A garden-tool brand wants a robotic lawn mower for owners of large, uneven gardens who don't want to bury a boundary wire. The brand sells it under its own name and has it made under contract. The mower finds its own way by cameras and satellite, works alone among trees, toys and pets, and stays outdoors all season in rain and clippings. Owners pick it up by a handle to carry it over steps, rinse it with a hose and change the blades at home.

It backs onto the brand's existing dock. The dock has two sprung contacts, 52 mm apart and 140 mm above the lawn, which stand between the rear wheels. They may miss their aim by 12 mm sideways and 7 mm in height.

| Need | Target or limit |
|---|---|
| Volume | 10,000 a year |
| Price from the factory, without dock | at most €600, tooling spread over four years |
| Lawn mown in a day, on two charges | 1,800 m² |
| Running time | 3 h at an average of 110 W |
| Recharge | within 3 h |
| Supply | 21.9 V nominal, to suit dock and service tools |
| Cutting height, set by the mower itself | 35 to 80 mm at least |
| Slope | 25° |
| Length, width, height | at most 800 x 520 x 400 mm |
| Rated lift at the handle, which the complete mower must not exceed | 185 N |
| Push from ahead that must be noticed | 50 N or less |
| Blade tips inside the housing's outer edge, at the sides | at least 85 mm |
| Sealing | IP56 |
| Safety | IEC 60335-2-107 |

**Design reasoning**

### The handle sets the weight, and the weight sets the pack

A lift of 185 N allows 185 / 9.81 = 18.9 kg, everything included. I work to 18.5 kg, or 181 N. Three hours at 110 W take 330 Wh. The 21.9 V supply means six 3.65 V cells in series. Three 5 Ah cells side by side would give 21.9 x 15 = 328.5 Wh from 18 cells, just short. A fourth set of six would add 6 x 69 g = 0.41 kg and bring the mower to 185.5 N, over the limit. So it stays at 18 cells, but of 5.5 Ah in the same size, which give 21.9 x 16.5 = 361 Wh.

Two loads size the rest:

- **Hill.** On 25° the weight pulls back with 181 x sin 25° = 77 N. With a tenth of the weight for rolling in grass, that is 95 N.
- **Root.** If the cutting deck meets a root, the wheels can push no harder than about the mower's weight, 180 N.

### Two wheels drive and two follow

The hill asks 95 x 0.1125 / 2 = 5.3 N m of each 225 mm rear wheel. A bought hub motor gives 7 N m, 16 at its peak, and 47 rpm or 0.55 m/s. Steering is by the difference in speed.

Four driven wheels would climb better, but two more motors weigh 4 kg. Even if they replaced the whole front end, an estimated 2.4 kg, the mower would reach 20.1 kg or 197 N. The price aim also speaks for two motors.

Castors are the cheap front end. A 190 mm castor with 30 mm of trail sweeps a 250 mm circle, so a pair takes 500 of the 520 mm width. They also swing round when the mower reverses, just as it must hit the dock within 12 mm. I use 190 mm omni wheels with ten free rollers each. All four hub halves come from one mould.

The omni axles slope back by 30°, which puts their pivots 105 x sin 30° = 53 mm nearer the chassis. The cost is that the rollers turn even on a straight run, at half the travel speed, and will wear.

Each rear axle is clamped steel on steel, by four M5 bolts that lie in notches of the axle. The plate under it is screwed to the plastic chassis from above, so the mower's weight hangs on those screws. With all the weight on the rear wheels, each outer screw carries 91 x 112.5 / (2 x 20.25) = 253 N.

### Where a 220 mm cut fits

At 0.55 m/s a 220 mm cut covers 436 m² an hour. With a fifth lost to overlap and turns, six hours give 2,100 m². A 180 mm cut would give 1,710 m² and fail.

The blades turn in the middle of a wide skirt ahead of the rear wheels, about 95 mm inside its edge. The chassis narrows to 240 mm between the wheels, so the width over the hub caps stays at 470 mm. The price of this safe place is an uncut strip of 235 - 110 = 125 mm along walls.

### Moving the deck, not the mower

Raising the whole body would mean lifting most of 18.5 kg, and the skirt would rise with it and expose the blades. Instead a small chamber moves inside the fixed skirt. Guide pillars would jam when one edge rides up on a bump, so the chamber hangs on parallel links, 108 mm long and 35 mm apart. A swing of 16.1° each way gives 30 to 90 mm.

A self-locking worm motor drives the upper links through a 5:1 pinion and sector. Its 5.4 N m at the links lifts 5.4 / 0.108 = 50 N, against a deck of an estimated 2.2 kg, or 22 N. The sector only bears the links up, so below its highest setting the deck can float up over a bump, by up to about 30 mm.

The root acts 125 mm below the lower links. They take about 180 x (125 + 35) / 35 = 820 N, shared by two steel links.

### Small blades that give way

A rigid bar would meet a stone with all its mass. Six pivoting blades of 3 g each swing back instead. They sit at three stations in two layers, 16 mm apart, on a moulded disc. The 400 W motor gives 1.27 N m at 3000 rpm, a tip speed of 35 m/s. That power is for thick grass only: held there, the motor draws 21.5 A and would empty the 16.5 Ah pack in about 45 minutes.

### Carrying the mower by its tail

The handle stands behind the body, so each side takes 92.5 N about 88 mm behind its rear screw. With screws 34 mm apart, that screw carries 92.5 x 122 / 34 = 332 N. Plastic alone would creep there. A 2.66 mm S355 angle lies inside each side frame, and half of its 54 mm tab sees 332 x 14.5 / (27 x 2.66² / 6) = 151 MPa. The glass-filled nylon frames take the load down to the chassis.

### Feeling a push and being picked up

The bumper floats on one spring against two posts. With 70 GPa for stainless wire the spring gives 1.85 N/mm, so 30 N at rest and 52 N after the full 12 mm. Hall sensors should trip after about 3 mm, at 35 N in the middle. A push at one end swings the bumper about the far post and needs far less.

Each front axle drops 4.5° when its wheel hangs, and another Hall sensor sees it. A lift by the tail leaves the front wheels on the ground at first, so an accelerometer on the driver board also stops the blades, at a tilt of 30°. Two cameras look sideways from a raised head, a stereo pair looks ahead and one looks back. A satellite antenna lies under the top shell; finding the way among trees is to be tested.

### Dry rooms and wet rooms

Sealing the whole mower is hopeless with a moving deck. Two rooms are sealed with sponge cord: a bay in the chassis for the motor driver, and the upper body for the vision electronics. The sealed pack lies in a box that drains, and so do the skirt's hollows.

Wheel leads leave through the hollow axles. The cutter's leads hang in an arch that follows the deck. Leads to the hatch have loops for its 131° swing. Two M12 connectors let the body be unplugged.

### What 10,000 a year asks of the pieces

That volume pays for injection moulds. Body and chassis are mostly PC-ABS, the loaded frames, front axle housing and omni hubs PA6-GF30, and the chamber and skirt rails PP-GF30. The top shell is painted ASA, for the sun. The bare PC-ABS, nylon and PP outside need UV-stabilised grades and a weathering test. Walls are mostly 2 to 3 mm with draft, and screws run along the mould's opening where they can. Links and brackets are stamped, and the lift gears are sintered.

Motors, cells, cameras, compute module, bearings, sealed connectors and screws are bought.

### Building and servicing it

The lower chassis takes axle plates, battery box and wheels. The upper chassis comes down with lift and deck already in it. Front axle, body, disc and skirt rails follow.

The owner folds down the hatch and slides the pack out. The lower three blades come off with one screw each, but the upper three need the disc taken off by its three bolts.

### Check against the brief

The model below still lacks the brakes and the load sensors asked for here. It can't be released until the wheels hold on a slope, a lift by the tail stops the blades in time and the complete mower keeps to 185 N.

- **Volume:** met. 40 mowers a working day take at most 400 mouldings of a kind, or 7 h from two cavities at two minutes each, as the thick rollers cool slowly.
- **Price:** not costed. Quotes for moulds, bought parts and assembly must come to €600 or less before release. Two drive motors, idle front wheels and the shared hub mould serve it.
- **1,800 m²:** 2,100 m² by calculation; to be tested.
- **3 h at 110 W:** met by calculation, 21.9 x 16.5 / 110 = 3.3 h with new cells, where 5 Ah cells would give 2.99 h. It will fall as they age, to 3 h once they have lost 9% of their capacity. How many charges that takes is to be asked of their maker, and whether worn packs must still give 3 h, of the buyer. The average power is to be tested. The cells' price, their weight and the 55 / 3 = 18 A that each must give for a moment are to be checked.
- **Recharge:** 16.5 Ah at 7 A is 2.4 h plus the final taper; to be tested. The buyer has yet to say whether the existing dock gives 7 A.
- **Supply:** met, 21.9 V.
- **Cutting height:** met, 30 to 90 mm.
- **25° slope:** missed, as the mower may creep when it should stand: shorted motor windings brake it but don't hold it still. The torque is met straight uphill, 5.3 of 7 N m, but slantwise one wheel may need the 6.1 N m below plus 1 N m for rolling. How long the motor bears those 7.1 N m is to be worked out with its maker. Grip on wet grass is to be tested. Each rear wheel needs a brake that closes when the power goes and holds at least 77 x 0.1125 / √2 = 6.1 N m, since the free front wheels let the nose pull downhill when the mower stands slantwise, with its weight up to half the track ahead of the rear axle. It belongs on the motor's side of the 5:1 gear, where 6.1 / 5 = 1.2 N m will do, as the handle's limit leaves at most 185 / 9.81 - 18.5 = 0.36 kg for the pair and the load sensors. The brake's room in the hub motor, the power that holds it open and a way for its leads are to be worked out with the motor's maker, since two cables already nearly fill the axle's 7 mm bore.
- **Size:** met, 718 x 470 x 352 mm.
- **Handle:** probably missed. The target of 18.5 kg, or 181 N, leaves only 2% for the brakes, the load sensors and whatever the 5.5 Ah cells weigh above 69 g each. But at rough densities the pieces drawn already add up to 19.1 kg, or 187 N. At least 19.1 - 18.5 = 0.6 kg must come off them, beginning with the hub motors, at 2 kg each the heaviest. The first complete mower is to be weighed with brakes and load sensors, and the excess saved elsewhere. Creep in the plastic is to be tested.
- **Push from ahead:** 35 N by calculation; to be tested with dirt in the guides.
- **Blade tips:** met, about 95 mm.
- **Dock:** met. Pads of 32 x 19 mm cover the allowed miss.
- **IP56:** to be tested. The hub motors must be ordered sealed, as their hollow axles open into the dry bay.
- **IEC 60335-2-107:** missed as long as a lift by the tail stops the blades too late; the rest is to be tested. As the tilt sensor has to let 25° slopes pass, with 5° to spare for bumps, the rear wheels can first rise 482 x sin 30° = 241 mm, even from level ground. Their clamped axles can't drop to show it, so a load sensor on each must stop the blades as soon as both wheels hang. Its place by the clamp, its sealing and a threshold that rough ground doesn't trip are to be worked out.

design.py (build123d, millimetres) builds the pieces and their assembly, and ends with product, the parts list, where each made piece names the folder of its shop programs. Its other words: bodies: what moves as one, the first standing still; joins: how the copies of a body hold; joints: a tree, each at 0 in the pose drawn; stops: copies that meet at the end of a range; loops: pins that close a linkage; couples: gears, screws, belts and cables; followers: pushed along until they touch; rolls: how it runs on the floor; springs: their two ends; cables: drawn only; order: each copy with the way it comes from, and how far; show: about six seconds of the product at work; along: threaded on before the wire is fixed; yearly: how many are made in a year; spec: the ratings, loads, sizes and flows of such a product; drives: what moves each axis. Part 1 of 5:

FILE: design.py
"""X runs forward from the rear axle, y to the left, z up from the lawn."""

from functools import cache
from math import acos, asin, atan2, cos, degrees, hypot, pi, radians, sin, sqrt, tan

from build123d import *


# Outlines are lists of (x, y, corner radius). Half outlines are mirrored by both_sides().
SIDES = (1, -1)  # left, right
WALL, THIN = 3, 2.5  # walls of the chassis and of the covers
DRAFT, RIB_DRAFT = 1, 0.6
SHUT_OFF = 3  # lean of the notches and steps on which the halves of a mould shut
CORNER, ROOT, RIB_ROOT = THIN / 2, 0.8, 0.7  # inside radii between two walls, where there is less room, and at the hatch's ribs
BOSS, PILOT, CLEAR, COARSE_CLEAR = 8.5, 3.3, 4.6, 5.2  # for 4.2 thread-forming screws
SMALL_BOSS, SMALL_PILOT, SMALL_CLEAR = 6, 2.3, 3.2  # for 2.9 thread-forming screws
SEAT, TOWER_BORE, TOWER_WALL = 3, 9, 2.3  # the sunk seat of a screw's head
REVEAL = (0.6, 0.8)  # depth and height of the shadow groove along a seam
LID_CORD, BAY_CORD, BAY_SQUEEZE = 3, 2.5, 0.9  # sealing cords of soft closed-cell sponge
O_RING, O_RING_GROOVE = 1.5, (2, 1.15)  # its cord; width and depth of its groove
GROMMET_HOLE, PLUG_HOLE = 12, 25  # each lets the plugs of its leads through
GROMMET_SQUEEZE = 0.8  # all round its neck
CHARGE_LEAD, EYE_LEAD, STEREO_LEAD = (1.7, -1, 2), (0, 1.4, 2.4), (2, 0, 3)  # place of each in its grommet, and its diameter
LIGHT_CORE, LIGHT_CORE_Y, FRONT_CORES_Y = 1.2, 1, -1.9  # the lights' cores: diameter, half their pitch, and their middle in the nose's grommet
AERIAL_LEAD, AERIAL_PITCH, LID_BEND = 1.1, 1.8, 4.5  # the last is the radius of the leads over and under the lid
VENT, MEMBRANE = 8, (15, 0.3)  # pack, dry bay and body each breathe through a hole under a membrane
CONNECTOR, CONNECTOR_THREAD = (9, 45), 12  # how far a mated M12 x 1 connector stands behind and before its wall
CONNECTOR_HOLE, CONNECTOR_WAY = CONNECTOR_THREAD + 0.3, 22  # its plug is drawn out through the second to be mated

# Chassis
BELLY, SEAM, TAIL, BOW = 72, 107.5, -96, 402
FLOOR = BELLY + WALL
SKIRT_DRAFT = 0.7
PLAN = [(TAIL, 104, 7), (-76, 120, 8), (55, 120, 40), (174, 211, 30), (352, 198, 25), (BOW, 139, 0)]
SEAM_LINE = [(-160, SEAM), (76, SEAM), (100, 162), (178, 126), (350, 110), (385, SEAM), (540, SEAM)]
HULL_ROWS = [  # x, half width, shoulder height, half width of the top, top height, shoulder blend, ridge blend, blend along x
    (TAIL, 104, 223, 89, 239, 9, 9, 0),
    (-76, 120, 180, 90, 248, 5, 12, 2),
    (-66, 120, 207, 88, 252, 4, 10, 7),
    (15, 120, 211, 88, 250, 3, 5, 24),
    (55, 120, 203, 90, 236, 3, 4, 13),
    (100, 155.6, 168, 102, 215, 2.5, 4, 12),
    (174, 211.5, 132, 122, 205, 2.5, 4, 12),
    (290, 202.7, 121.5, 112, 200, 2.5, 4, 25),
    (352, 198, 116, 100, 168, 2.5, 8, 10),
    (BOW, 139, 114, 85, 140, 2.5, 10, 0),
]
BULKHEAD_X = 74  # closes the dry bay of the driver board
PORCH_WALL = -72  # closes it behind, round the battery box
BAY = [(PORCH_WALL - 2.2, 120, 6), (44, 120, 10), (BULKHEAD_X, 90, 10)]
DRAIN, DRAINS = 6, [(-84, 60), (90, 80), (240, 163), (283, 163), (330, 163)]  # in the tail, and in each hollow between skirt and well
SEAL_RIB, SEAL_SEAT_RISE = 14, 0.25  # a rib stiffens the floor under the box's seal, whose seat stands higher by what the floor gives
BAY_CABLES, BAY_CABLE_Z = (-30, 0, 30), 198  # lift motor, cutter motor, trunk
LEAD, TRUNK_LEAD, CUTTER_CORES = 3.4, 5.2, 3  # diameters of those leads, and the radius that the cutter's four lie on
WELL = [(92, 149, 148), (390, 149, 70)]  # the opening in which the cutting chamber rises
POCKET = [(100, 61, 14), (122, 61, 4), (134, 66, 4), (294, 66, 24)]  # holds the lift
POCKET_FLOOR, POCKET_RIM, POCKET_OPEN = 156, 221, 172
BAY_SCREWS, BAY_SCREW_Z = [(-52, 100), (36, 98)], 200
BAY_RIM, BAY_GROOVE = 4.2, 0.9  # width of the rim, and of the land outside the cord
SIDE_HOOKS, BULKHEAD_HOOK, HOOK_REACH = (-34, 33), 76, 5
FRAME_SCREWS = [(100, 138, 188), (223, 193, 145), (376, 148, 132)]  # x, y, height of the frame's foot
FRAME_PAD = 11
COVER_SCREWS, COVER_FLANGE = [(186, 76), (262, 76)], 82
RAIL = [(66, 130, 3), (174, 212.3, 31), (352.6, 199.2, 26), (397, 147, 3), (377, 130, 3), (340, 174, 8), (182, 186, 10), (82, 109.5, 3)]
RAIL_LOW, RAIL_SCREWS = 54, [(136, 167), (285, 191), (354, 177.5)]
RAIL_DRAIN = (195, 198)
TONGUE_END, TONGUE_HALF = 478, 70  # carries the front axle housing
TONGUE_SCREWS = [(428, 22), (465, 22)]
TONGUE_GATE, TONGUE_HOLE = 446, 10  # a hole in the tongue clears the gates of that housing and of the grass blocker
ABUTMENTS, ABUTMENT_TOP = (-55, -20, 20, 55), 128  # where that housing leans on the bow
BLOCKER_LOW, BLOCKER_PITCH = 57, 14.6

# Hatch, battery box and pack
HATCH_HALF, HATCH_LOW, HATCH_TOP, HATCH_CORNER, HATCH_GAP = 96, 84, 229, 20, 0.7
HATCH_SILL, HATCH_BACK, HATCH_SWING = 81, -76, 131  # open, its top lies on the lawn
HINGE_X, HINGE_Z, TRUNNION = -90, 94, 5
CATCH_Y, CATCH_Z, CATCH_X, CATCH_TRAVEL = 55, 195, -91.2, 4.5
CATCH_SPRING, BOLT_T, BOLT_REACH = 14, 5, 4.2
PAD_Y, PAD_Z, PAD_WIDTH, PAD_HEIGHT, PAD_T, PAD_X = 26, 140, 32, 19, 0.76, -98
PAD_TAB, PAD_TAB_LENGTH, PAD_RELIEF = 6, 9, (8, 4)
HOOD_X, EYE_Z = -109, 195
LINER_X, LINER_SCREWS = -79, [(side * y, z) for side in SIDES for y, z in ((30, 168), (82, 186))]
BOX_MOUTH, BOX_STEP, BOX_END = -91.2, -72, 14
BOX_HALF, BOX_LOW, BOX_HIGH = 74.5, 106, 194
BOX_LUG = (-36, 85)
BOX_CABLE_Z, CABLE_WELL, CABLE_WELL_END = 93.5, (22, 19), -62  # the grommet of the hatch's leads stands back in a well, clear of the hatch's lower edge
PORCH = [(99.1, 78.1, 4.7), (99.45, SEAM, 0), (98.1, 232.4, 23.4)]  # its outside in y and z, widest at the seam
BOX_SEAL, SOCKET_SEAL, FOAM_SQUEEZE = (5, 4), (61, 18, 2), 0.3
SOCKET_NOSE, SOCKET_WINDOW, SOCKET_BODY = (34, 12), (55, 12), 40  # the seal's window takes the nose and both screws
SOCKET_SCREW, SOCKET_SCREW_SEAT = (22.5, -1), (6.4, 1.9)  # from the socket's middle, low enough for a driver to pass under the bay's roof
SOCKET_PAD, SOCKET_EAR, SOCKET_TAPPED = 9, 5.4, 4.6
SOCKET_FLANGE = BOX_END + THIN + SOCKET_SEAL[2] * (1 - FOAM_SQUEEZE)
CELL_D, CELL_LENGTH, CELL_PITCH, CELL_X, CELL_Z = 21.2, 70.6, 23, -65, 145  # 21700 cells in their sleeves, six in series by three
CELL_BUTTON, CELL_RING = (9, 0.4), (11, 21, 0.3)  # the plus pole, and the insulating ring round it
CELL_BORE, CELL_END_PLAY = 21.6, 0.3  # the largest 21700 cell, 21.4 x 70.8, goes in
PACK_REAR, PACK_SEAM, PACK_VENT_Z, BOX_VENT_Z = -71, 8, 168, 213
PACK_GATE_Z, GATE_DIMPLE = (BOX_LOW + BOX_HIGH) / 2, (12, 0.8)  # a dimple in the box's end wall clears the gate of the pack's lid
HOLDER_SIZE, HOLDER_T, HOLDER_X = (142.4, 71), 6, (-58, -6)
STRIP_T, PLUG_Z, SOCKET_BLADE = 0.3, 185, 12
DRIVER_X, DRIVER_Z, DRIVER_SIZE, DRIVER_HOLES = 26, 150, (140, 126), (132, 74)
DRIVER_MIDDLE = (0, 13)  # from the middle of its holes, as are its plugs
DRIVER_PLUGS, MOTOR_PLUG_PITCH, MOTOR_PLUG_Z, CUTTER_POLES = {"charge": (8, 69), "trunk": (44, 68), "camera": (62, 54), "lift": (64, 15)}, 42, -43.5, 6.5
PCB = 1.6

# Rear wheels: z runs outward from the middle of the tyre
WHEEL_R, HALF_TRACK, TYRE_HALF = 112.5, 201, 26
TREAD_R, BEAD_R = 101, 90
BEAD_TEETH, BEAD_TOOTH = 12, (10, 6)  # width and reach to each side
LUGS, LUG_FALL = 12, 11
CAP_R, CAP_FACE, CAP_DISC, CAP_SEAT = 76.3, 34, 49, 17
MOTOR_R, MOTOR_IN, MOTOR_OUT, MOTOR_BOLTS = 56, -36, 6, 35
WHEEL_SCREW_R, WHEEL_SCREW_PHASE = 70.5, 45
RIM_GATE = (66, 3.6)  # radius and diameter of the pip at which the outer rim is gated, between the motor and the drum
AXLE_D, AXLE_FLATS, AXLE_END = 14, 10, 93
AXLE_SEAL_Y, AXLE_SEAL_T, AXLE_SEAL_WALL, AXLE_SEAL_SQUEEZE = 114.7, 6, 3.5, 0.5
PLATE_T, PLATE_Y, PLATE_SIZE, PLATE_HOLES = 4.76, 100.8, (46, 27), (37, 16)
CLAMP_Y, CLAMP_SIZE, CLAMP_HOLES, CLAMP_CLEAR = 103, (27, 22.6), (17, 12), 5.2  # its four M5 bolts lie in notches in the axle

# Front wheels and bumper
OMNI_R, OMNI_X, OMNI_Y, TOE = 95, 482, 168, 30
ROLLERS = 5  # of each size
LARGE_AXIS, LARGE_HALF, LARGE_PIN = 72, 23, 55
SMALL_AXIS, SMALL_HALF, SMALL_PIN = 79, 11.5, 30
ROLLER_PIN, SLEEVE, SLEEVE_BORE, SLEEVE_PROUD, ROLLER_GAP = 4, 8, 4.2, 0.3, 0.7
HUB_R, HUB_FACE, HUB_SCREW_R, OMNI_CAP_FACE = 47, 20, 31, 27
BEARING_BORE, BEARING_D, BEARING_W, CRUSH = 12, 28, 8, 0.2  # 6001
STUB_D, STUB_PIVOT, STUB_SPRING, STUB_MAGNET, STUB_END = 19.05, -105, -55, -60, 23  # along the axle from the wheel's middle
STUB_PIN, STUB_COLLAR, SPRING_POCKET, DROOP = 6, 16, 13.5, 4.5
CLIP_GROOVE, SPACER_TUBE, MAGNET_SEAT = (11.5, 1.3), (15.875, 12.7), 6.1  # groove to DIN 471
POD_R, POD_END, HOUSING_FRONT, HOUSING_TOP = 37, -27, 488.5, 135
POD_SCREWS, HOUSING_SCREW = [(-43, -23), (-43, 23)], (420, 45)
SPRING_TOP = 135
BUMPER = [(601, 48, 8), (606, 60, 10), (606, 146, 12), (563, 209, 5), (549, 218, 5), (538, 208, 4), (583, 142, 30), (580, 92, 12), (501, 60, 8)]
BUMPER_GRIP = [(527, 44, 8), (572, 39, 8)]
BUMPER_LOW, BUMPER_SEAM, BUMPER_TOP, BUMPER_TRAVEL = 73, 78.3, 104, 12  # all the room that the front wheels leave it
SLIDER_HALF, SLIDER_END, BUMPER_SPRING_Z, SPRING_TROUGH = 50, 452, 84.2, 7.6
BUMPER_SCREWS = [(594, 128), (514, 48)]
# The bumper floats: its spring holds it against two posts, and a push off centre swings it 4 degrees about the far one, which takes the near magnet off its sensor
BUMPER_POST, BUMPER_STOP_Y, BUMPER_PLAY = (SLIDER_END + 7, 40), 44, (0.8, 1.4)  # play to each side in the front wall and at the guides
BUMPER_MAGNET, BUMPER_SENSOR, BUMPER_SENSOR_SEAT = (472, 37), (476, 25.5), 86  # one at each side; at rest the magnet already stands behind the chip
# The sensors read the field across their boards, and each magnet turns its south pole to its sensor.
# A stub's chip lies under its magnet's axis while the wheel stands, and over it when the wheel hangs, so that the field turns round
STUB_SENSOR, STUB_SENSOR_SEAT = 26, OMNI_R - 5
SENSOR_WIDTH, SENSOR_CHEEKS = 9, (5, 11, 2.2)  # two ribs clock each sensor: their ends, from its screw, and their thickness
BUMPER_MAGNET_Z, GUIDE_X = 93.5, 457

# Lift and cutter, drawn at the middle cutting height
CUT, CUT_TRAVEL, CUTTER_X, CUT_WIDTH = 60, 30, 243, 220
LINK, LINK_WIDTH, LINK_T, LINK_Y = 108, 20, 3.04, 43.7
PIVOT_X, LOWER_Z, UPPER_Z = CUTTER_X - LINK, 181, 216
LIFT_SWING = degrees(asin(CUT_TRAVEL / LINK))
LOST_MOTION = 18  # of the lift shaft in its sector
SHAFT_D, SHAFT_FLAT, PIN_D, PIN_GROOVE, BUSH_D = 9.525, 3.5, 9.5, 8, 12.5
LINK_EYE, ARM_KEY, SHAFT_TAPPED, PIN_GROOVE_WIDTH = PIN_D + 0.15, (SHAFT_D + 0.1, SHAFT_FLAT + 0.05), (9, 12), 1.05
BRACKET_T, BRACKET_HALF, BRACKET_LOW, BRACKET_X = 2.28, 41.5, 165, (112, 164)
BRACKET_SCREWS = [(x, side * y) for x, y in ((119, 29), (155, 8)) for side in SIDES]
POCKET_RIBS = (119, 137, 146, 155)
MODULE, PINION_TEETH, SECTOR_TEETH, GEAR_WIDTH, MESH_ANGLE = 1, 14, 70, 6, 50
GEARBOX_HOLES = [(x, z) for x in (-9, 24) for z in (-9, 9)]
GUARD = [(100, 143, 142), (384, 143, 66)]
GUARD_LOW, GUARD_TOP = CUT - 4, CUT + 58
STRIP = [(340, 138, 4), (316, 143, 30), (192, 143, 100), (144, 103, 3), (162, 85, 3), (192, 112, 50), (306, 110, 10)]
STRIP_SCREWS = [(169, 109), (247, 132), (322, 131)]
COMB_R, COMB_SPAN, COMB_TEETH = 131, 38, 17
CARRIER_R, CARRIER_TOP, CARRIER_SCREW_R = 42, 174, 48
CUTTER_MOTOR_R, CUTTER_MOTOR_HEIGHT, CUTTER_BOLTS, CUTTER_SHAFT, CUTTER_FLAT = 38, 50, 29, 10, 4.2
MOTOR_FACE, MOTOR_SPIGOT, MOTOR_PLATE_D, MOTOR_PLATE_T = GUARD_TOP - WALL, 26, 160, 3.04
CARRIER_WINDOW, CARRIER_VENT = (25, 22, 28), (44, 38)  # in its roof: place, length, width; in its wall: width, height
DISC_R, DISC_LOW, DISC_SEAT, DISC_SCREW_R = 94, CUT + 4, CUT + 16, 16.5
HUB_BORE, HUB_CLEAR = CUTTER_SHAFT + 0.02, 5.5
HUB_D, HUB_SPIGOT, HUB_SHOULDER, HUB_TOP, HUB_FLOOR = 44.45, 20, CUT + 36, CUT + 48, CUT + 28
FAN_R, FAN_PITCH = 96, 18
BLADE_LENGTH, BLADE_WIDTH, BLADE_T, BLADE_HEEL, BLADE_EYE, BLADE_BEVEL, BLADE_STEP = 35, 18, 0.76, 8, 6.3, 20, 16
BLADE_R = CUT_WIDTH / 2 - (BLADE_LENGTH - BLADE_HEEL)
BLADE_HEAD, BLADE_SHOULDER, BLADE_THREAD = (10.5, 2.2), (6, 1.2), (4, 6.5)  # diameters and lengths of the screw on which a blade swings
POST_D, POST_COLLAR, POST_LENGTH = 10, 12, BLADE_STEP - BLADE_SHOULDER[1]

# Lattice frames: each facet is the half width at (x, z), and its slopes along x and z
TILT, BODY_Z = 6.5, 326  # the body falls toward the nose
FRAME_IN, FRAME_JOINT = 83, 56  # the frames open sideways and the handle upward, so a joint lies between them
MAIN_FACET = (211, 187, 151, -0.16, -0.73)
REAR_FACET = (211, 187, 151, 0.24, -0.87)
FRONT_FACET = (195, 350, 137, -1.22, -0.92)
ARM_FACET = (109, 55, 0, 0.14, 0)
TOP_FACET = (84, 0, BODY_Z, -0.34, -2.98)
EDGE_FACET = (102, 0, BODY_Z - 6, -0.07, -0.77)
FRAME_EDGE = [(55.6, 319.6, 0), (322, 289.3, 45), (431, 147.5, 0), (423, 143.5, 0), (411, 127, 0), (401, 118, 0), (350, 118.6, 0), (178, 134.6, 20), (100, 172, 0), (51, 195, 0), (51, 279, 0)]
FRAME_BAND = [(30, 121, 0), (106, 160.5, 30), (174, 212, 30), (352.3, 198.6, 25), (450, 83.5, 0), (450, 40, 0), (30, 40, 0)]
WINDOWS = [  # per corner: x, z and radius of the bevel's outer rim, then x, z, radius and depth of its inner rim
    [(92, 300, 0.8, 122, 293.5, 1.5, 5), (160, 294.6, 0, 162, 289.8, 0, 5), (310, 281.5, 1.2, 282, 278, 1.5, 6), (228, 260, 70, 222, 264, 55, 6)],
    [(250, 258, 4, 266, 253, 2, 6), (318, 277, 10, 321, 268, 6, 6), (404, 159, 2.5, 384, 172, 2, 5), (337, 193, 0, 336, 198.5, 0, 6), (294, 216, 25, 299, 220, 20, 6)],
    [(114, 203, 7, 131, 201, 6, 6), (223, 260, 30, 225, 252, 24, 6), (286, 211, 8, 268, 213, 5, 6), (196, 154.5, 16, 194, 163, 7, 6)],
    [(222, 156, 4, 248, 156.5, 3, 6), (294, 208, 6, 296, 193, 3, 6), (340, 181, 0, 340, 171, 0, 6), (396, 146, 2.5, 374, 151, 2, 5), (348, 143, 0, 345, 148, 0, 5)],
    [(182, 265, 3, 160, 259, 13, 9), (52, 180, 1, 36, 180, 1, 12), (10, 200, 1, 14, 202, 1, 10), (20, 297, 1, 22, 292, 1, 16)],
]
BRACE_T, BRACE_Y, BRACE_TOP, BRACE_TAB = 2.66, 82, -1, -26
BRACE_SCREWS, BRACE_SCREW_Z = (69, 87, 295), -17.5
TUB_SCREWS = [(100, 62), (272, 62)]
HANDLE_REAR, HANDLE_OUT, HANDLE_IN, HANDLE_SEAM, HANDLE_LOW = -93, 109, 84, -17, -32.5
HANDLE_KNEE, HANDLE_TAPER = -6, 13
HANDLE_SCREWS = [(8, 96.5), (42, 96.5)]
GRIP_SCREW = (-80.5, 36)

# Body: x along its slope, z from the lower edge of the silver shell
SHELL_ROWS = [  # x, half width, half width at the shoulder, at the foot, top height, shoulder blend, blends along x
    (-15, 54, 50, 44, 7, 6, (0, 0)),
    (-12, 85, 80, 68, 16, 14, (31, 24)),
    (24, 85, 80, 68, 27, 25, (11, 24)),
    (150, 85.5, 80, 68, 29.5, 29, (60, 60)),
    (290, 86, 79, 69, 29.5, 33, (60, 35)),
    (365, 87, 75, 70, 26.5, 42, (40, 6)),
    (515, 91.5, 77, 80, 28.2, 42, (0, 0)),
]
SHELL_CLEAR = 36  # above all of it
SHELL_WIDEST = -72
SHELL_EDGE = [(-30, 0.4, 0), (324.5, 0.4, 45), (449.5, -127.5, 0), (491, -126, 4), (509, -68, 80), (481, -17, 120), (445, 40, 0), (-30, 40, 0)]
SHELL_LIP, SHELL_LIP_WIDTH, SHELL_LIP_START = 1, 5, 270  # it stands out round the knee of the frame
SHELL_SCREWS = [(62, 52), (298, 52)]
TUB = [(-5, 72, 24), (458, 72, 10)]
TUB_RIM, TUB_FLOOR, TUB_DEEP, TUB_KNEE, TUB_SLOPE = -6.5, -28, -125, 312, 40
LID_SKIRT, LID_LOW, LID_TOP = -9, -4.5, -2
LID_SCREWS, LID_SCREW_Z = [(22, 43), (180, 57), (443, 56)], -17
SCREW_RING, NECK_RING = 5, 44  # bores of the O-rings round the shell's screws and under the head
TRUNK_X, TRUNK_Y, SENSOR_HOLE = 176, 18, (443, 0)
TUB_VENT_X = 205  # in the floor, where the lift's cover shields it from a hose
SPEAKER_X, SPEAKER_SCREW = 35, 30
SPEAKER_TAGS = (11, 5)  # of its two soldered leads
SINK_ALONG, SINK_SIZE, SINK_BASE, SINK_HEIGHT, SINK_FINS = 62, (70, 96), 6, 18, 10
VISION_SIZE, VISION_HOLES, VISION_SPACER = (100, 96), (56, 86), 4
NOSE = [(60, 19, 20), (76, -32, 60), (74, -96, 40), (60, -123, 14)]
NOSE_REAR, NOSE_FRONT, NOSE_SEAT = 461.3, 489, 470
NOSE_SCREWS = [(48, -72), (30, -104)]
STEREO_Z, STEREO_SCREW, FRONT_LIGHT_Z, FRONT_CABLE_Z, FRONT_SEAT = -19, 52, -44, -80, 466
PANE = [(-57, -55, 8), (57, -55, 8), (53, -2, 8), (-53, -2, 8)]
LAMP = [(38, 69, 4), (7, 69, 24), (7, -69, 24), (38, -69, 4), (38, -60, 4), (16, -60, 15), (16, 60, 15), (38, 60, 4)]
LIGHT_SIZE, LIGHT_HOLES, REAR_LIGHT_X = (14, 112), 100, 16
LIGHT_PADS = (2.4, 2.1)  # of its two soldered leads
BOARD_SEAT = 4
KEY_X, KEY_SIZE, KEY_PITCH, KEY_TOP = 208, (15, 62), 14, 29.5
KEY_COLLAR = 6
STOP_X, STOP_SIZE, STOP_TOP, STOP_FLANGE, STOP_TRAVEL = 262, (33, 66), 34, 18, 3
STOP_RIM, STOP_MAGNET = STOP_FLANGE - 2, (STOP_X, 24)  # one at each end
PANEL_X, PANEL_Z, PANEL_SIZE, PANEL_HOLES = 235, 6, (74, 72), [(-4, -31), (-4, 31)]
PANEL_PLUG = (8, 0)  # on its underside
PANEL_BOX, PANEL_ROOF = [(192, 41, 4), (284, 41, 4)], STOP_RIM - STOP_TRAVEL  # a hump in the lid keeps that board inside the seal
RAIN_X, RAIN_Y, RAIN_TOP = 350, 5, 24.8
GNSS_X, AERIAL_X = 150, 95
PLINTH, PLINTH_TOP = [(393, 35, 14), (455, 35, 3)], 25.5
HEAD = [(367, 45, 5), (459, 45, 5)]
HEAD_LOW, HEAD_SEAM, HEAD_TOP = 32, 45, (59, 70)
HEAD_EDGES = (15, 4.5, 11)  # how far its rear, side and front edges are rounded in
LENS_X, LENS_R, LENS_Y, NECK_X, NECK_D, NECK_SCREW = 413, 16, 52, 424, 54, 17
NECK_GATE, NECK_WAY = 15, 18  # a dimple in the plinth clears the gate of the head's base; the cameras' plugs pass the hole


# ---------------------------------------------------------------- outlines and drafted solids


def both_sides(half):
    return [*half, *[(x, -y, *rest) for x, y, *rest in reversed(half) if y]]


def pairs(points):
    """Each point on the left, then on the right."""
    return [(x, side * y, *rest) for side in SIDES for x, y, *rest in points]


def rect(x0, x1, y0, y1, r=0):
    return [(x0, y0, r), (x1, y0, r), (x1, y1, r), (x0, y1, r)]


def centred(x, y, length, width, r=0):
    return rect(x - length / 2, x + length / 2, y - width / 2, y + width / 2, r)


def grid(length, width):
    return [(i * length / 2, j * width / 2) for i in SIDES for j in SIDES]


def polar(r, angle):
    return r * cos(radians(angle)), r * sin(radians(angle))


def round_of(r, count, start=0):
    return [polar(r, start + k * 360 / count) for k in range(count)]


def lean(height, draft):
    return abs(height) * tan(radians(draft))


def corners(points):
    return zip([points[-1], *points[:-1]], points, [*points[1:], points[0]])


def inset(points, by):
    """The outline moved inward, with its radii following."""
    hand = 1 if sum(a[0] * p[1] - p[0] * a[1] for a, p, _ in corners(points)) > 0 else -1
    moved = []
    for a, p, b in corners(points):
        before, after = (Vector(t[0] - s[0], t[1] - s[1]).normalized() for s, t in ((a, p), (p, b)))
        shift = (before + after) * (hand * by / (1 + before.dot(after)))
        convex = 1 if before.cross(after).Z * hand > 0 else -1
        r = p[2] if len(p) > 2 else 0
        moved.append((p[0] - shift.Y, p[1] + shift.X, max(r - convex * by, 0.3) if r else 0))
    return moved


def half_turn(a, p, b):
    return radians((p - a).get_angle(b - p)) / 2


def outline(points, plane=Plane.XY):
    """A closed wire of lines and corner arcs."""
    bends = []
    for (a, p, b), point in zip(corners([Vector(*q[:2]) for q in points]), points):
        r, half = point[2] if len(point) > 2 else 0, half_turn(a, p, b)
        back, ahead = (a - p).normalized(), (b - p).normalized()
        middle = p + (back + ahead).normalized() * (r / cos(half) - r) if r else None
        bends.append((p + back * r * tan(half), middle, p + ahead * r * tan(half)))
    edges = []
    for _, (start, middle, end), following in corners(bends):
        if middle is not None:
            edges.append(Edge.make_three_point_arc(start, middle, end))
        edges.append(Edge.make_line(end, following[0]))
    return Wire(edges).moved(plane.location)


def prism(points, z0, z1, draft=DRAFT, plane=Plane.XY):
    """The outline at z0, narrowing toward z1 by the draft."""
    first = outline(points, plane.offset(z0))
    if not draft:
        return Solid.extrude(Face(first), plane.z_dir * (z1 - z0))
    return Solid.make_loft([first, outline(inset(points, lean(z1 - z0, draft)), plane.offset(z1))], ruled=True)


def across(points, half=300):
    """An outline in x and z, run through from side to side."""
    return prism(points, -half, half, 0, Plane.XZ)


def block(x0, x1, y0, y1, z0, z1):
    return Solid.make_box(x1 - x0, y1 - y0, z1 - z0, Plane((x0, y0, z0)))


def post(x, y, z0, z1, d, draft=0, plane=Plane.XY):
    """Round, d across at z0, narrowing toward z1 by the draft."""
    base = Plane(plane.from_local_coords((x, y, z0)), plane.x_dir, plane.z_dir * (1 if z1 > z0 else -1))
    if not draft:
        return Solid.make_cylinder(d / 2, abs(z1 - z0), base)
    return Solid.make_cone(d / 2, d / 2 - lean(z1 - z0, draft), abs(z1 - z0), base)


def boss(x, y, tip, root, d=BOSS, plane=Plane.XY):
    return post(x, y, tip, root, d, -RIB_DRAFT, plane)


def pilot(x, y, mouth, end, d=PILOT, plane=Plane.XY):
    return post(x, y, mouth, end, d, 0.55, plane)


def tower(x, y, top, foot, depth=0, plane=Plane.XY):
    """A hollow post that sinks a screw's head: depth 0 is its outside, 1 its bore."""
    way = 1 if foot > top else -1
    return post(x, y, top + way * SEAT * depth, foot + way * depth, TOWER_BORE + 2 * TOWER_WALL * (1 - depth), -0.8, plane)


def sink_screws(places, plane=Plane.XY):
    """Adds a tower with its bore and hole at each (x, y, top, foot)."""
    add([tower(x, y, top, foot + (1 if top > foot else -1), 0, plane) for x, y, top, foot in places])
    cut(*[tower(*place, 1, plane) for place in places], *[post(x, y, top, foot, CLEAR, 0, plane) for x, y, top, foot in places])


def tower_cups(places):
    """On each tower a cup with a lead-in, which centres the boss of the other half"""
    bore, rim = BOSS / 2 + 0.15, TOWER_BORE / 2 + TOWER_WALL
    return [turned([(bore, 0), (rim, 0), (rim - 0.05, 2.5), (bore + 0.9, 2.5), (bore, 1.5)]).moved(Location((x, y, top))) for x, y, top, _ in places]


def rib(a, b, root, tip, t=2.2, plane=Plane.XY):
    side = Vector(b[1] - a[1], a[0] - b[0]).normalized() * (t / 2)
    return prism([(p[0] + s * side.X, p[1] + s * side.Y) for p, s in ((a, 1), (b, 1), (b, -1), (a, -1))], root, tip, RIB_DRAFT, plane)


def reveal(points, seam):
    """The step in the rim of a lower half that makes its seam's groove."""
    depth, height = REVEAL
    return prism(inset(points, -2), seam - height, seam + 1, 0) - prism(inset(points, depth), seam - height - 1, seam + 2, 0)


def turned(profile):
    """An outline in radius and z, revolved about z."""
    return Solid.revolve(Face(outline([(max(r, 0), *rest) for r, *rest in profile], Plane.XZ)), 360, Axis.Z)


def cut(*tools):
    add(list(tools), mode=Mode.SUBTRACT)


def inside_corners(shape):
    """The edges in which two faces meet in a sharp inside corner."""
    sides = {}
    for face in shape.faces():
        for edge in face.edges():
            sides.setdefault(edge, []).append(face)
    turn = lambda edge, a, b: a.normal_at(edge @ 0.5).cross(b.normal_at(edge @ 0.5)).dot(edge % 0.5)
    return ShapeList(edge for edge, faces in sides.items() if len(faces) == 2 and turn(edge, *faces) < -0.7)


def corners_at(shape, axis, *levels):
    """Those of them that lie in the planes across an axis at these levels."""
    in_plane = lambda edge, level: all(abs((edge @ t).dot(axis.direction) - level) < 0.01 for t in (0, 0.5, 1))
    return inside_corners(shape).filter_by(lambda edge: any(in_plane(edge, level) for level in levels))


def round_end(solid, axis, end, r=CORNER):
    """With the edges rounded at its first (0) or last (-1) face along an axis."""
    return solid.fillet(r, solid.faces().sort_by(axis)[end].edges())


def facing(origin, x_dir, z_dir):
    return Location(Plane(origin, x_dir, z_dir))


# ---------------------------------------------------------------- sculpted solids


def drawn_in(rings, wall, open_start):
    """The rings of a cage, moved in by a wall. An open start runs 1 past its rim."""
    net = [[p for p, _ in ring] for ring in rings]
    n, last = len(net[0]), len(net) - 1
    quads = {(k, i): (net[k + 1][(i + 1) % n] - net[k][i]).cross(net[k + 1][i] - net[k][(i + 1) % n]) for k in range(last) for i in range(n)}
    caps = {k: sum((a.cross(p) for a, p, _ in corners(net[k])), Vector()) * way for k, way in ((0, -1), (last, 1))}
    volume = sum(v.dot(net[k][i]) for (k, i), v in quads.items()) + sum(v.dot(net[k][0]) for k, v in caps.items())
    inward = -1 if volume > 0 else 1
    moved = []
    for k, ring in enumerate(rings):
        row = []
        for (a, p, b), (i, (_, blend)) in zip(corners(net[k]), enumerate(ring)):
            faces = [(quads[key].normalized() * inward, wall) for key in ((k - 1, i), (k, i), (k - 1, (i - 1) % n), (k, (i - 1) % n)) if key in quads]
            if k in caps:
                faces += 2 * [(caps[k].normalized() * inward, -1 if open_start and k == 0 else wall)]
            u, v, w = (sum((f * f.dot(e) for f, _ in faces), e * 0.02) for e in (Vector(1, 0, 0), Vector(0, 1, 0), Vector(0, 0, 1)))
            aim = sum((f * t for f, t in faces), Vector())
            shift = Vector(aim.dot(v.cross(w)), aim.dot(w.cross(u)), aim.dot(u.cross(v))) / u.dot(v.cross(w))
            if k in caps:
                shift += faces[-1][0] * (faces[-1][1] - shift.dot(faces[-1][0]))
            bisector = ((a - p).normalized() + (b - p).normalized()).normalized()
            row.append((p + shift, max(blend - shift.dot(bisector) * sin(half_turn(a, p, b)), 0.3) if blend else 0))
        moved.append(row)
    return moved


def cage(rings, blends, wall=0, open_start=False):
    """A smooth solid through rings of (corner, blend length). blends rounds the fold at each ring; with wall, the room inside."""
    if wall:
        rings = drawn_in(rings, wall, open_start)
    nets = []
    for ring in rings:
        net = []
        for (a, before), (p, blend), (b, after) in corners(ring):
            back, ahead = (min(blend, 0.96 * (q - p).length * blend / (blend + other)) if blend else 0 for q, other in ((a, before), (b, after)))
            net += [(p + (a - p).normalized() * back, 1), (p, cos(half_turn(a, p, b))), (p + (b - p).normalized() * ahead, 1)]
        nets.append(net)
    count = len(nets[0])
    spans = [span for i, (_, blend) in enumerate(rings[0]) for span in ([[3 * i, 3 * i + 1, 3 * i + 2]] if blend else []) + [[3 * i + 2, (3 * i + 3) % count]]]

    def between(k, share):
        return [(p + (q - p) * share, u + (v - u) * share) for (p, u), (q, v) in zip(nets[k], nets[k + 1])]

    track = [ring[0][0] for ring in rings]
    blends = [b if isinstance(b, tuple) else (b, b) for b in blends]
    bands, reached = [], nets[0]
    for k in range(len(rings) - 1):
        length = (track[k + 1] - track[k]).length
        start, end = blends[k][1] / length, 1 - blends[k + 1][0] / length
        if start:
            bands.append(([reached, nets[k], reached := between(k, min(start, 1))], cos(half_turn(*track[k - 1:k + 2]))))
        if end - start > 0.02:
            bands.append(([reached, reached := between(k, end)], 1))
    faces = []
    for rows, weight in bands:
        for span in spans:
            points = [[row[i][0] for i in span] for row in rows]
            a, b, c, d = points[0][0], points[0][-1], points[-1][-1], points[-1][0]
            if len(rows) == len(span) == 2 and abs((b - a).cross(d - a).normalized().dot(c - a)) < 1e-7:
                faces.append(Face(Wire.make_polygon([a, b, c, d])))
            else:
                faces.append(Face.make_bezier_surface(points, [[row[i][1] * (weight if j == 1 else 1) for i in span] for j, row in enumerate(rows)]))
    for net in (nets[0], reached):
        faces.append(Face(Wire([Edge.make_bezier(*[net[i][0] for i in span], weights=[net[i][1] for i in span]) if len(span) == 3 else Edge.make_line(*[net[i][0] for i in span]) for span in spans])))
    return Solid(Shell(faces))


def ring(points, height, plane=Plane.XY):
    """An outline as a ring of a cage. height is a number, or a function of x."""
    flat = [Vector(*p[:2]) for p in points]
    return [(plane.from_local_coords((x, y, height(x) if callable(height) else height)), r * tan(half_turn(*turn))) for (x, y, r), turn in zip(points, corners(flat))]


def cup(points, rim, bottom, edge, wall=0, draft=DRAFT, plane=Plane.XY):
    """A drafted body from its rim to a flat bottom with a rounded edge; with wall, the room inside, open at the rim."""
    way = 1 if bottom > rim else -1
    taper, edge = lean(bottom - rim, draft), max(edge - wall, 0.6)
    levels = [(rim - way * bool(wall), wall), (bottom - way * wall, wall + taper), (bottom - way * wall, wall + taper + edge)]
    rings = [ring(inset(points, by), z, plane) for z, by in levels]
    return cage(rings, [0, (edge, 10 * edge), 0])


def mirrored(part):
    return mirror(part, Plane.XZ, mode=Mode.PRIVATE)


# ---------------------------------------------------------------- chassis


def above_seam(lift=0):
    return across([*[(x, z + lift) for x, z in SEAM_LINE], (SEAM_LINE[-1][0], 400), (SEAM_LINE[0][0], 400)])


def skirt(wall=0):
    """The lower chassis before it is cut off at the seam."""
    top = 170
    return cup(inset(both_sides(PLAN), -lean(top - SEAM, SKIRT_DRAFT)), top, BELLY, 4, wall, SKIRT_DRAFT)


@cache
def hull(wall=0):
    """The upper chassis before it is cut off at the seam."""
    rings = []
    for x, half, shoulder, ridge, top, shoulder_blend, ridge_blend, _ in HULL_ROWS:
        end = {TAIL: 1, BOW: -1}.get(x, 0)
        side = [(half, 60, 0), (half, shoulder, shoulder_blend), (ridge, top, ridge_blend)]
        slope = lambda z: (z - SEAM) * tan(radians(SKIRT_DRAFT))
        points = [(x + end * slope(z), y - slope(z), z, blend) for y, z, blend in side]
        rings.append([(Vector(px, y, z), blend) for px, y, z, blend in both_sides(points)])
    return cage(rings, [row[-1] for row in HULL_ROWS], wall)


def well(grow=0):
    return prism(inset(both_sides(WELL), -grow), BELLY - 1 + 2 * (grow == WALL), 215)


def pocket(grow=0):
    return prism(inset(both_sides(POCKET), -grow), POCKET_RIM + 2, POCKET_FLOOR - grow)


def hatch_outline(grow=0, low=HATCH_LOW):
    """In y and z. Its sides lean in with the chassis."""
    top_half = HATCH_HALF - lean(HATCH_TOP - HATCH_LOW, RIB_DRAFT)
    return inset([(HATCH_HALF, low, 2), (top_half, HATCH_TOP, HATCH_CORNER), (-top_half, HATCH_TOP, HATCH_CORNER), (-HATCH_HALF, low, 2)], -grow)


def hatch_opening(start=TAIL - 5):
    return prism(hatch_outline(HATCH_GAP, HATCH_SILL + HATCH_GAP), start, -90, 0, Plane.YZ)


def hatch_notch():
    half = HATCH_HALF + HATCH_GAP + 0.3
    return prism(rect(TAIL - 5, -88, -half, half), SEAM + 1, HATCH_SILL, RIB_DRAFT)


def axle_notches(reach=125):
    bed = AXLE_SEAL_WALL - AXLE_SEAL_SQUEEZE
    half = AXLE_D / 2 + bed
    return [prism(rect(-half, half, *sorted((side * 112, side * reach))), SEAM - 1, SEAM + AXLE_FLATS + bed) for side in SIDES]


def under_pocket():
    """The room that the wall of the well leaves under the upper chassis and round the lift's pocket."""
    return hull(WALL + 0.8) - prism(rect(60, 200, -77, 77), 146, 230, -SHUT_OFF)


def over_tongue():
    return prism(rect(BOW - 2, TONGUE_END + 20, -TONGUE_HALF, TONGUE_HALF), FLOOR, SEAM + 1, -SHUT_OFF)


def porch_outline(x, grow=0):
    """The outside of the battery box's porch at x, in y and z."""
    return inset([*PORCH, *[(-y, z, r) for y, z, r in reversed(PORCH)]], lean(x - BOX_MOUTH, RIB_DRAFT) - grow)


def porch_way():
    """Through the walls that squeeze the box's seal."""
    return prism(porch_outline(PORCH_WALL, BOX_SEAL[1] * (1 - FOAM_SQUEEZE)), PORCH_WALL - 4, PORCH_WALL + 4, 0, Plane.YZ)


def chassis_towers():
    return [(x, y, BAY_SCREW_Z, BELLY) for x, y in pairs(BAY_SCREWS)] + [(x, y, z - FRAME_PAD, BELLY) for x, y, z in pairs(FRAME_SCREWS)]


def axle_screws():
    return [(x, side * PLATE_Y + y) for side in SIDES for x, y in grid(*PLATE_HOLES)]


def axle_bolts():
    return [(x, side * CLAMP_Y + y) for side in SIDES for x, y in grid(*CLAMP_HOLES)]


def make_lower_chassis():
    bay, root = both_sides(BAY), FLOOR - 1
    saddle = SEAM - PLATE_T
    land = inset([(x + (1.5 if x > 0 else -1.5), y, r) for x, y, r in bay], 0.8)
    with BuildPart() as part:
        add(skirt())
        cut(skirt(WALL), above_seam())
        # Wall of the well, which rises to the upper chassis
        add(well(WALL) & under_pocket())
        fillet(corners_at(part.part, Axis.Z, FLOOR), CORNER)
        # Rim of the dry bay, with the groove of its sealing cord
        add(prism(land, root, SEAM, RIB_DRAFT) - [round_end(prism(inset(bay, BAY_RIM), SEAM + 1, FLOOR, RIB_DRAFT), Axis.Z, 0), Pos(0, 0, SEAL_SEAT_RISE) * porch_way()])
        cut(prism(inset(bay, BAY_GROOVE), SEAM - BAY_CORD + BAY_SQUEEZE, SEAM + 1, 0) - prism(inset(bay, BAY_GROOVE + BAY_CORD), SEAM - 5, SEAM + 2, 0))
        cut(hatch_notch(), *[post(x, y, BELLY, FLOOR, DRAIN) for x, y in pairs(DRAINS)])
        add([prism(rect(BOW - 6, TONGUE_END, -TONGUE_HALF, TONGUE_HALF, 2), BELLY, FLOOR, 0), prism(rect(BOW - 2, BOW + 0.4, -WELL[1][1], WELL[1][1]), FLOOR, SEAM, RIB_DRAFT) & over_tongue()])
        add([rib((WELL[1][0], y), (BOW - 1, y), root, SEAM - 0.5) for y in ABUTMENTS])
        cut(well())
        add(rib(*pairs(BAY_SCREWS[:1]), root, FLOOR + SEAL_RIB))
        sink_screws(chassis_towers())
        add(tower_cups(chassis_towers()[:2 * len(BAY_SCREWS)]))
        # Saddles of the axles, bosses of the battery box and of the guard rails, floor ribs
        lugs = pairs([BOX_LUG])
        add([boss(x, y, saddle, root) for x, y in axle_screws()] + [boss(x, y, BOX_LOW - THIN, root) for x, y in lugs])
        add([rib((-x, y), (x, y), root, saddle - 2) for x, y in axle_screws() if x > 0])
        add([rib((x, side * (PLATE_Y - PLATE_HOLES[1] / 2)), (x, side * 116), root, saddle - 0.5) for x in (-PLATE_HOLES[0] / 2, 0, PLATE_HOLES[0] / 2) for side in SIDES])
        # Four noses take each axle plate between them, and with it the wheel's pull
        seats = [prism(centred(0, side * PLATE_Y, PLATE_SIZE[0] + 0.2, PLATE_SIZE[1]), saddle, SEAM + 1, -3) for side in SIDES]
        add([rib((x, y), (x * 1.5, y), root, SEAM - 0.5, 3) - seats for x, y in axle_screws()])
        add([rib((x, -116), (x, 116), root, FLOOR + 8) for x in (-24, 20)])
        add([rib((x, side * (WELL[0][1] + 1.5)), (x, side * y), root, SEAM - 6) for side in SIDES for x, y in ((255, 203.5), (310, 199.5))])
        add([boss(x, y, BELLY + 17, root) for x, y in pairs(RAIL_SCREWS)])
        cut(*[pilot(x, y, saddle, FLOOR) for x, y in axle_screws()], *[pilot(x, y, BOX_LOW - THIN, FLOOR) for x, y in lugs])
        cut(*[pilot(x, y, BELLY, BELLY + 14.5) for x, y in pairs(RAIL_SCREWS)], *[post(x, y, BELLY, FLOOR, CLEAR) for x, y in pairs(TONGUE_SCREWS)])
        cut(post(TONGUE_GATE, 0, FLOOR, BELLY, TONGUE_HOLE, DRAFT))
    return part.part


def bay_cable_ways(start=BULKHEAD_X - 8):
    """Three grommet holes in the bulkhead, which go on through the wall of the lift's pocket"""
    return [post(y, BAY_CABLE_Z, start, BULKHEAD_X + 30, PLUG_HOLE, 0, Plane.YZ) for y in BAY_CABLES]


def seam_hook(x, y, turn):
    """A rib that reaches down inside the dry bay's rim at (x, y), and keeps the upper wall over the cord"""
    low = SEAM - HOOK_REACH
    rim = across([(-0.2, SEAM), (-0.2, SEAM - 2.5), (-1.6, low - 0.1), (9, low - 0.1), (9, SEAM)], 5)
    return (rib((-5.2, 0), (BAY_RIM, 0), 250, low, 4.6) - rim).moved(Location((x, y, 0), turn))


def make_upper_chassis():
    inside = hull(WALL / 2)
    under_roof = lambda edge: abs(edge.center().Y) < BAY[0][1] and edge.center().Z > SEAM + WALL
    bulkhead = [(48, 119.4, 0), (48, 114.8, 0), (BULKHEAD_X - 0.9, 89.7, 9)]
    bulkhead = both_sides(bulkhead) + both_sides([(41.6, 117.5, 0), (BULKHEAD_X - 3.5, 88.6, 6.4)])[::-1]
    with BuildPart() as part:
        add(hull())
        cut(hull(WALL))
        add(above_seam(), mode=Mode.INTERSECT)
        cut(above_seam(-1) - [above_seam(REVEAL[1]), hull(REVEAL[0])])
        add(pocket(WALL) & inside)
        fillet(inside_corners(part.part).filter_by(under_roof), CORNER)
        add(prism(bulkhead, SEAM, 245, -0.55) & inside)
        add((prism(rect(PORCH_WALL - 1.2, PORCH_WALL + 1.4, -125, 125), SEAM, 255, -0.55) & inside) - porch_way())
        fillet(inside_corners(part.part).filter_by(under_roof), ROOT)
        add([prism(rect(BOW - 2, BOW + 0.4, y - 4, y + 4), SEAM, ABUTMENT_TOP, RIB_DRAFT) for y in ABUTMENTS])
        hooks = [(x, side * (BAY[1][1] - BAY_RIM), 90 * side) for x in SIDE_HOOKS for side in SIDES] + [(BULKHEAD_X - BAY_RIM, side * BULKHEAD_HOOK, 0) for side in SIDES]
        add([seam_hook(*place) & inside & prism(inset(both_sides(BAY), 1.5), SEAM - HOOK_REACH - 1, 255, 0) for place in hooks])
        # The lift's pocket is hollowed, and has a collar for its cover
        add(prism(inset(both_sides(POCKET), -WALL), 185, POCKET_RIM) - hull(WALL * 0.75))
        cut(round_end(pocket(), Axis.Z, 0), prism(rect(POCKET_OPEN, 286, -59, 59, 16), POCKET_FLOOR - 4, POCKET_FLOOR + 1, 0))
        add([boss(x, y, BRACKET_LOW, POCKET_FLOOR - 1) for x, y in BRACKET_SCREWS] + [boss(x, y, POCKET_RIM, 190) - inside for x, y in pairs(COVER_SCREWS)])
        add([rib(*[(x, side * (y + 2.9)) for x, y in COVER_SCREWS], 190, POCKET_RIM, 2.6) - inside for side in SIDES])
        # Ribs over and under the pocket's floor carry the deck's weight
        webs = [((x, -66), (x, 66)) for x in POCKET_RIBS] + [((POCKET[0][0] - 1, y), (x, y)) for x, y in BRACKET_SCREWS[2:]]
        add([rib(a, b, POCKET_FLOOR - 1, BRACKET_LOW - 1.5) & pocket(WALL / 2) for a, b in webs])
        add([rib((x, -58), (x, 58), POCKET_FLOOR - 2, POCKET_FLOOR - WALL - 3.5) for x in POCKET_RIBS[1:]])
        # Bosses over the towers of the lower chassis, and pads under the frames
        add([boss(x, y, BAY_SCREW_Z, 250) & inside for x, y in pairs(BAY_SCREWS)])
        add([post(x, y, z - FRAME_PAD / 2, end, BOSS + 1.5, DRAFT) for x, y, z in pairs(FRAME_SCREWS) for end in (z, z - FRAME_PAD)])
        cut(*[tower(x, y, z - FRAME_PAD, z - 30) for x, y, z in pairs(FRAME_SCREWS)])
        cut(*[pilot(x, y, BRACKET_LOW, POCKET_FLOOR - 7) for x, y in BRACKET_SCREWS], *[pilot(x, y, POCKET_RIM, 190) for x, y in pairs(COVER_SCREWS)])
        cut(*[pilot(x, y, BAY_SCREW_Z, 240) & hull(WALL + 0.2) for x, y in pairs(BAY_SCREWS)], *[post(x, y, z - FRAME_PAD, z + 1, CLEAR) for x, y, z in pairs(FRAME_SCREWS)])
        cut(hatch_opening(), *axle_notches(), *bay_cable_ways())
    return part.part

def make_chassis_seal():
    with BuildPart() as part:
        add(cord(inset(both_sides(BAY), BAY_GROOVE + BAY_CORD / 2), SEAM - (BAY_CORD - BAY_SQUEEZE) / 2, BAY_CORD))
        cut(porch_way())  # both ends butt on the box's seal
    return part.part


def cord(points, z, d):
    path = outline(points, Plane.XY.offset(z))
    return Solid.sweep(Face(Wire.make_circle(d / 2, Plane(path @ 0, z_dir=path % 0))), path)


def rail_body(wall=0):
    return cup(RAIL, BELLY, RAIL_LOW, 2.5, wall)


def rail_towers():
    return [(x, y, BELLY, RAIL_LOW) for x, y in RAIL_SCREWS]


@cache
def make_left_guard_rail():
    with BuildPart() as part:
        add(rail_body())
        cut(rail_body(THIN), post(*RAIL_DRAIN, RAIL_LOW, RAIL_LOW + THIN, DRAIN))
        sink_screws(rail_towers())
    return part.part


def make_right_guard_rail():
    return mirrored(make_left_guard_rail())


def make_grass_blocker():
    """A ribbed ramp under the nose that lays tall grass toward the chamber."""
    rear, top = WELL[1][0] + 3, BELLY - WALL
    ramp = across([(rear, top + 1), (TONGUE_END, top + 1), (rear + 20, BLOCKER_LOW, 8), (rear + 2, BLOCKER_LOW, 2)])
    with BuildPart() as part:
        add(prism(rect(rear, TONGUE_END, -TONGUE_HALF, TONGUE_HALF, 4), top, BELLY, 0))
        add([rib((rear + 2, k * BLOCKER_PITCH), (TONGUE_END - 2, k * BLOCKER_PITCH), top + 0.5, BLOCKER_LOW - 1) & ramp for k in range(-4, 5)])
        cut(*[post(x, y, top, BELLY, CLEAR) for x, y in pairs(TONGUE_SCREWS)])
    return part.part


def under_body(x, gap=34.5):
    """The height of a plane that lies gap under the lower edge of the silver shell."""
    return BODY_Z - (gap + x * sin(radians(TILT))) / cos(radians(TILT))


def under_connector(x, z):
    """Along the mower, the middle of the plug that hangs under the body at x and z."""
    return x * cos(radians(TILT)) + (z - CONNECTOR[1] / 2) * sin(radians(TILT))


def lift_cover_body(wall=0):
    foot = inset(both_sides(POCKET), wall - THIN)
    top = inset(both_sides([(122, 60, 40), (170, 60, 4), (182, 64, 4), (280, 64, 24)]), wall - THIN)
    roof = lambda x: under_body(x) - wall
    edge = 5 - wall
    return cage([ring(foot, POCKET_RIM - bool(wall)), ring(top, roof), ring(inset(top, edge), roof)], [0, (edge, 50), 0], 0)


def make_lift_cover():
    with BuildPart() as part:
        add(lift_cover_body())
        add(prism(both_sides([(x + way * 7, COVER_FLANGE, 6) for (x, _), way in zip(COVER_SCREWS, (-1, 1))]), POCKET_RIM, POCKET_RIM + WALL, 0))
        cut(lift_cover_body(THIN))
        cut(*[post(x, y, POCKET_RIM, POCKET_RIM + WALL, CLEAR) for x, y in pairs(COVER_SCREWS)], post(under_connector(TRUNK_X, TUB_FLOOR), TRUNK_Y, 255, 290, CONNECTOR_WAY))
    return part.part


def axle_seal_outline():
    """A saddle that fills the chassis's notch round the flats of a rear axle"""
    side, top, foot = AXLE_D / 2 + AXLE_SEAL_WALL, AXLE_FLATS / 2 + AXLE_SEAL_WALL, -AXLE_FLATS / 2
    span = degrees(asin(AXLE_FLATS / AXLE_D))
    half = [*[(*polar(AXLE_D / 2, span * k / 3), 0) for k in range(3, -4, -1)], (side, foot, 0), (side, top, 0)]
    return half + [(-x, y, r) for x, y, r in reversed(half)]


def make_axle_seal():
    with BuildPart() as part:
        add(prism(axle_seal_outline(), 0, AXLE_SEAL_T, 0))
    return part.part


def plate_bolts():
    return [(x, y + CLAMP_Y - PLATE_Y) for x, y in grid(*CLAMP_HOLES)]


def make_axle_plate():
    """Screwed to the chassis, and tapped for the clamp's bolts, so that the motor's torque closes in steel"""
    with BuildPart() as part:
        with BuildSketch():
            RectangleRounded(*PLATE_SIZE, 2.5)
            with GridLocations(*PLATE_HOLES, 2, 2):
                Circle(CLEAR / 2, mode=Mode.SUBTRACT)
            with Locations(*plate_bolts()):
                Circle(5 / 2, mode=Mode.SUBTRACT)
        extrude(amount=PLATE_T)
    return part.part


def make_axle_clamp():
    with BuildPart() as part:
        with BuildSketch():
            RectangleRounded(*CLAMP_SIZE, 2.5)
            with GridLocations(*CLAMP_HOLES, 2, 2):
                Circle(CLAMP_CLEAR / 2, mode=Mode.SUBTRACT)
        extrude(amount=PLATE_T)
    return part.part


# ---------------------------------------------------------------- lattice frames and handle

BODY = Location((0, 0, BODY_Z), (0, TILT, 0))
SIDEWAYS = Plane((0, 0, 0), (1, 0, 0), (0, -1, 0))  # x, z and the distance out to the right


def facet_at(facet, x, z, depth=0):
    half, x0, z0, along, up = facet
    return half + along * (x - x0) + up * (z - z0) - depth * sqrt(1 + along**2 + up**2)


def frame_at(x, z, depth=0):
    """How far the right frame stands out at x and z."""
    rear = max(facet_at(f, x, z, depth) for f in (REAR_FACET, ARM_FACET))
    return min(rear, *[facet_at(f, x, z, depth) for f in (MAIN_FACET, FRONT_FACET, TOP_FACET, EDGE_FACET)])


def outside_of(facet, depth):
    _, x, z, along, up = facet
    return Plane((x, -facet_at(facet, x, z, depth), z), z_dir=(-along, -1, -up))


def window(rims, depth):
    """The funnel that cuts a bevelled window; with depth, the back of its bevel."""
    mouth = [Vector(x, -frame_at(x, z), z) for x, z, *_ in rims]
    throat = [Vector(x, -frame_at(x, z, deep), z) for *_, x, z, _, deep in rims]
    opening = [rim[3:6] for rim in rims]

    def behind(points, others, way):
        """Each corner, moved by depth behind the two bevels that meet in it."""
        moved = []
        for (a, p, b), q in zip(corners(points), others):
            before, after = (((q - p) * way).cross(edge).normalized() for edge in (p - a, b - p))
            moved.append(p + (before + after) * (depth / (1 + before.dot(after))))
        return moved

    def with_blends(points, flat):
        return [(p, blend) for p, (_, blend) in zip(points, ring(flat, 0))]

    def level(points, y):
        return [(Vector(p.X, y, p.Z), blend) for p, blend in points]

    # Behind the window's edge the bevel's wall ends in a blunt land
    land = inset(opening, 0.5)
    land = with_blends([Vector(x, p.Y + 0.8 * depth, z) for p, (x, z, _) in zip(throat, land)], land)
    mouth, throat = behind(mouth, throat, -1), behind(throat, mouth, 1)
    flare = with_blends([p + (p - q) * 0.5 for p, q in zip(mouth, throat)], [rim[:3] for rim in rims])
    middle, throat = sum(throat, Vector()) / len(throat), with_blends(throat, opening)
    if depth:
        back = [(p + (middle - p) * 0.6 + Vector(0, 1, 0), blend * 0.4) for p, blend in land]
        return cage([level(flare, -260), flare, throat, land, back, level(back, -65)], [0] * 6)
    return cage([level(flare, -260), flare, throat, level([(p + (p - middle) * 0.06, blend * 1.06) for p, blend in throat], -60)], [0] * 4)


@cache
def frame_body(depth=0):
    """All that lies under the frame's skin, or under the surface that is depth inside it."""
    band = prism(inset([(x, -y, r) for x, y, r in FRAME_BAND], depth), 90, 340, 0)
    for facet in (MAIN_FACET, FRONT_FACET, TOP_FACET, EDGE_FACET):
        band = band.split(outside_of(facet, depth), Keep.BOTTOM)
    hollow = block(0, 300, -260, -30, 80, 350)
    for facet in (REAR_FACET, ARM_FACET):
        hollow = hollow.split(outside_of(facet, depth), Keep.TOP)
    body = band - hollow
    for rims in WINDOWS:
        body -= window(rims, depth)
    return body


def brace_screws():
    return [(BODY * Pos(x, 0, BRACE_SCREW_Z)).position for x in BRACE_SCREWS]


@cache
def make_right_frame():
    inside = frame_body(WALL / 2)
    with BuildPart() as part:
        add(frame_body() & prism(FRAME_EDGE, FRAME_IN, 230, RIB_DRAFT, SIDEWAYS))
        cut(frame_body(WALL))
        # Bosses for the steel brace and for the screws from under the chassis
        add([boss(p.X, p.Z, BRACE_Y, 125, plane=SIDEWAYS) & inside for p in brace_screws()])
        add([boss(x, -y, z, z + 34) & inside for x, y, z in FRAME_SCREWS])
        room = frame_body(WALL)
        cut(*[pilot(p.X, p.Z, BRACE_Y, 125, plane=SIDEWAYS) & room for p in brace_screws()], *[pilot(x, -y, z, z + 34) & room for x, y, z in FRAME_SCREWS])
    return part.part


def make_left_frame():
    return mirrored(make_right_frame())


def bent_strip(section, x0, x1):
    return prism(section, x0, x1, 0, Plane.YZ)


BRACE_LOW = TUB_FLOOR - BRACE_T
BRACE_RUNS = {"tab": (-2, 52), "flange": (58, 304)}
BRACE_REACH = {"tab": 104, "flange": 54}
BRACE_RELIEF = BRACE_TAB + 3 * BRACE_T - 1


@cache
def make_left_brace():
    """Steel angle inside the top rail: its flange carries the body, its tab the handle"""
    t, out, inner = BRACE_T, BRACE_Y, BRACE_Y - BRACE_T
    tab, flange = BRACE_REACH["tab"], BRACE_REACH["flange"]
    with BuildPart() as part:
        add(bent_strip([(inner, BRACE_TOP), (inner, BRACE_TAB, 2 * t), (tab, BRACE_TAB), (tab, BRACE_TAB + t), (out, BRACE_TAB + t, t), (out, BRACE_TOP)], *BRACE_RUNS["tab"]))
        add(bent_strip([(out, BRACE_TOP), (out, BRACE_LOW, 2 * t), (flange, BRACE_LOW), (flange, TUB_FLOOR), (inner, TUB_FLOOR, t), (inner, BRACE_TOP)], *BRACE_RUNS["flange"]))
        add(block(BRACE_RUNS["tab"][1], BRACE_RUNS["flange"][0], inner, out, BRACE_RELIEF, BRACE_TOP))
        cut(*[post(x, BRACE_SCREW_Z, -out, -inner, CLEAR, 0, Plane.XZ) for x in BRACE_SCREWS])
        cut(*[post(x, y, BRACE_LOW, BRACE_TAB + t, CLEAR) for x, y in TUB_SCREWS + HANDLE_SCREWS])
    return part.part


def make_right_brace():
    return mirrored(make_left_brace())
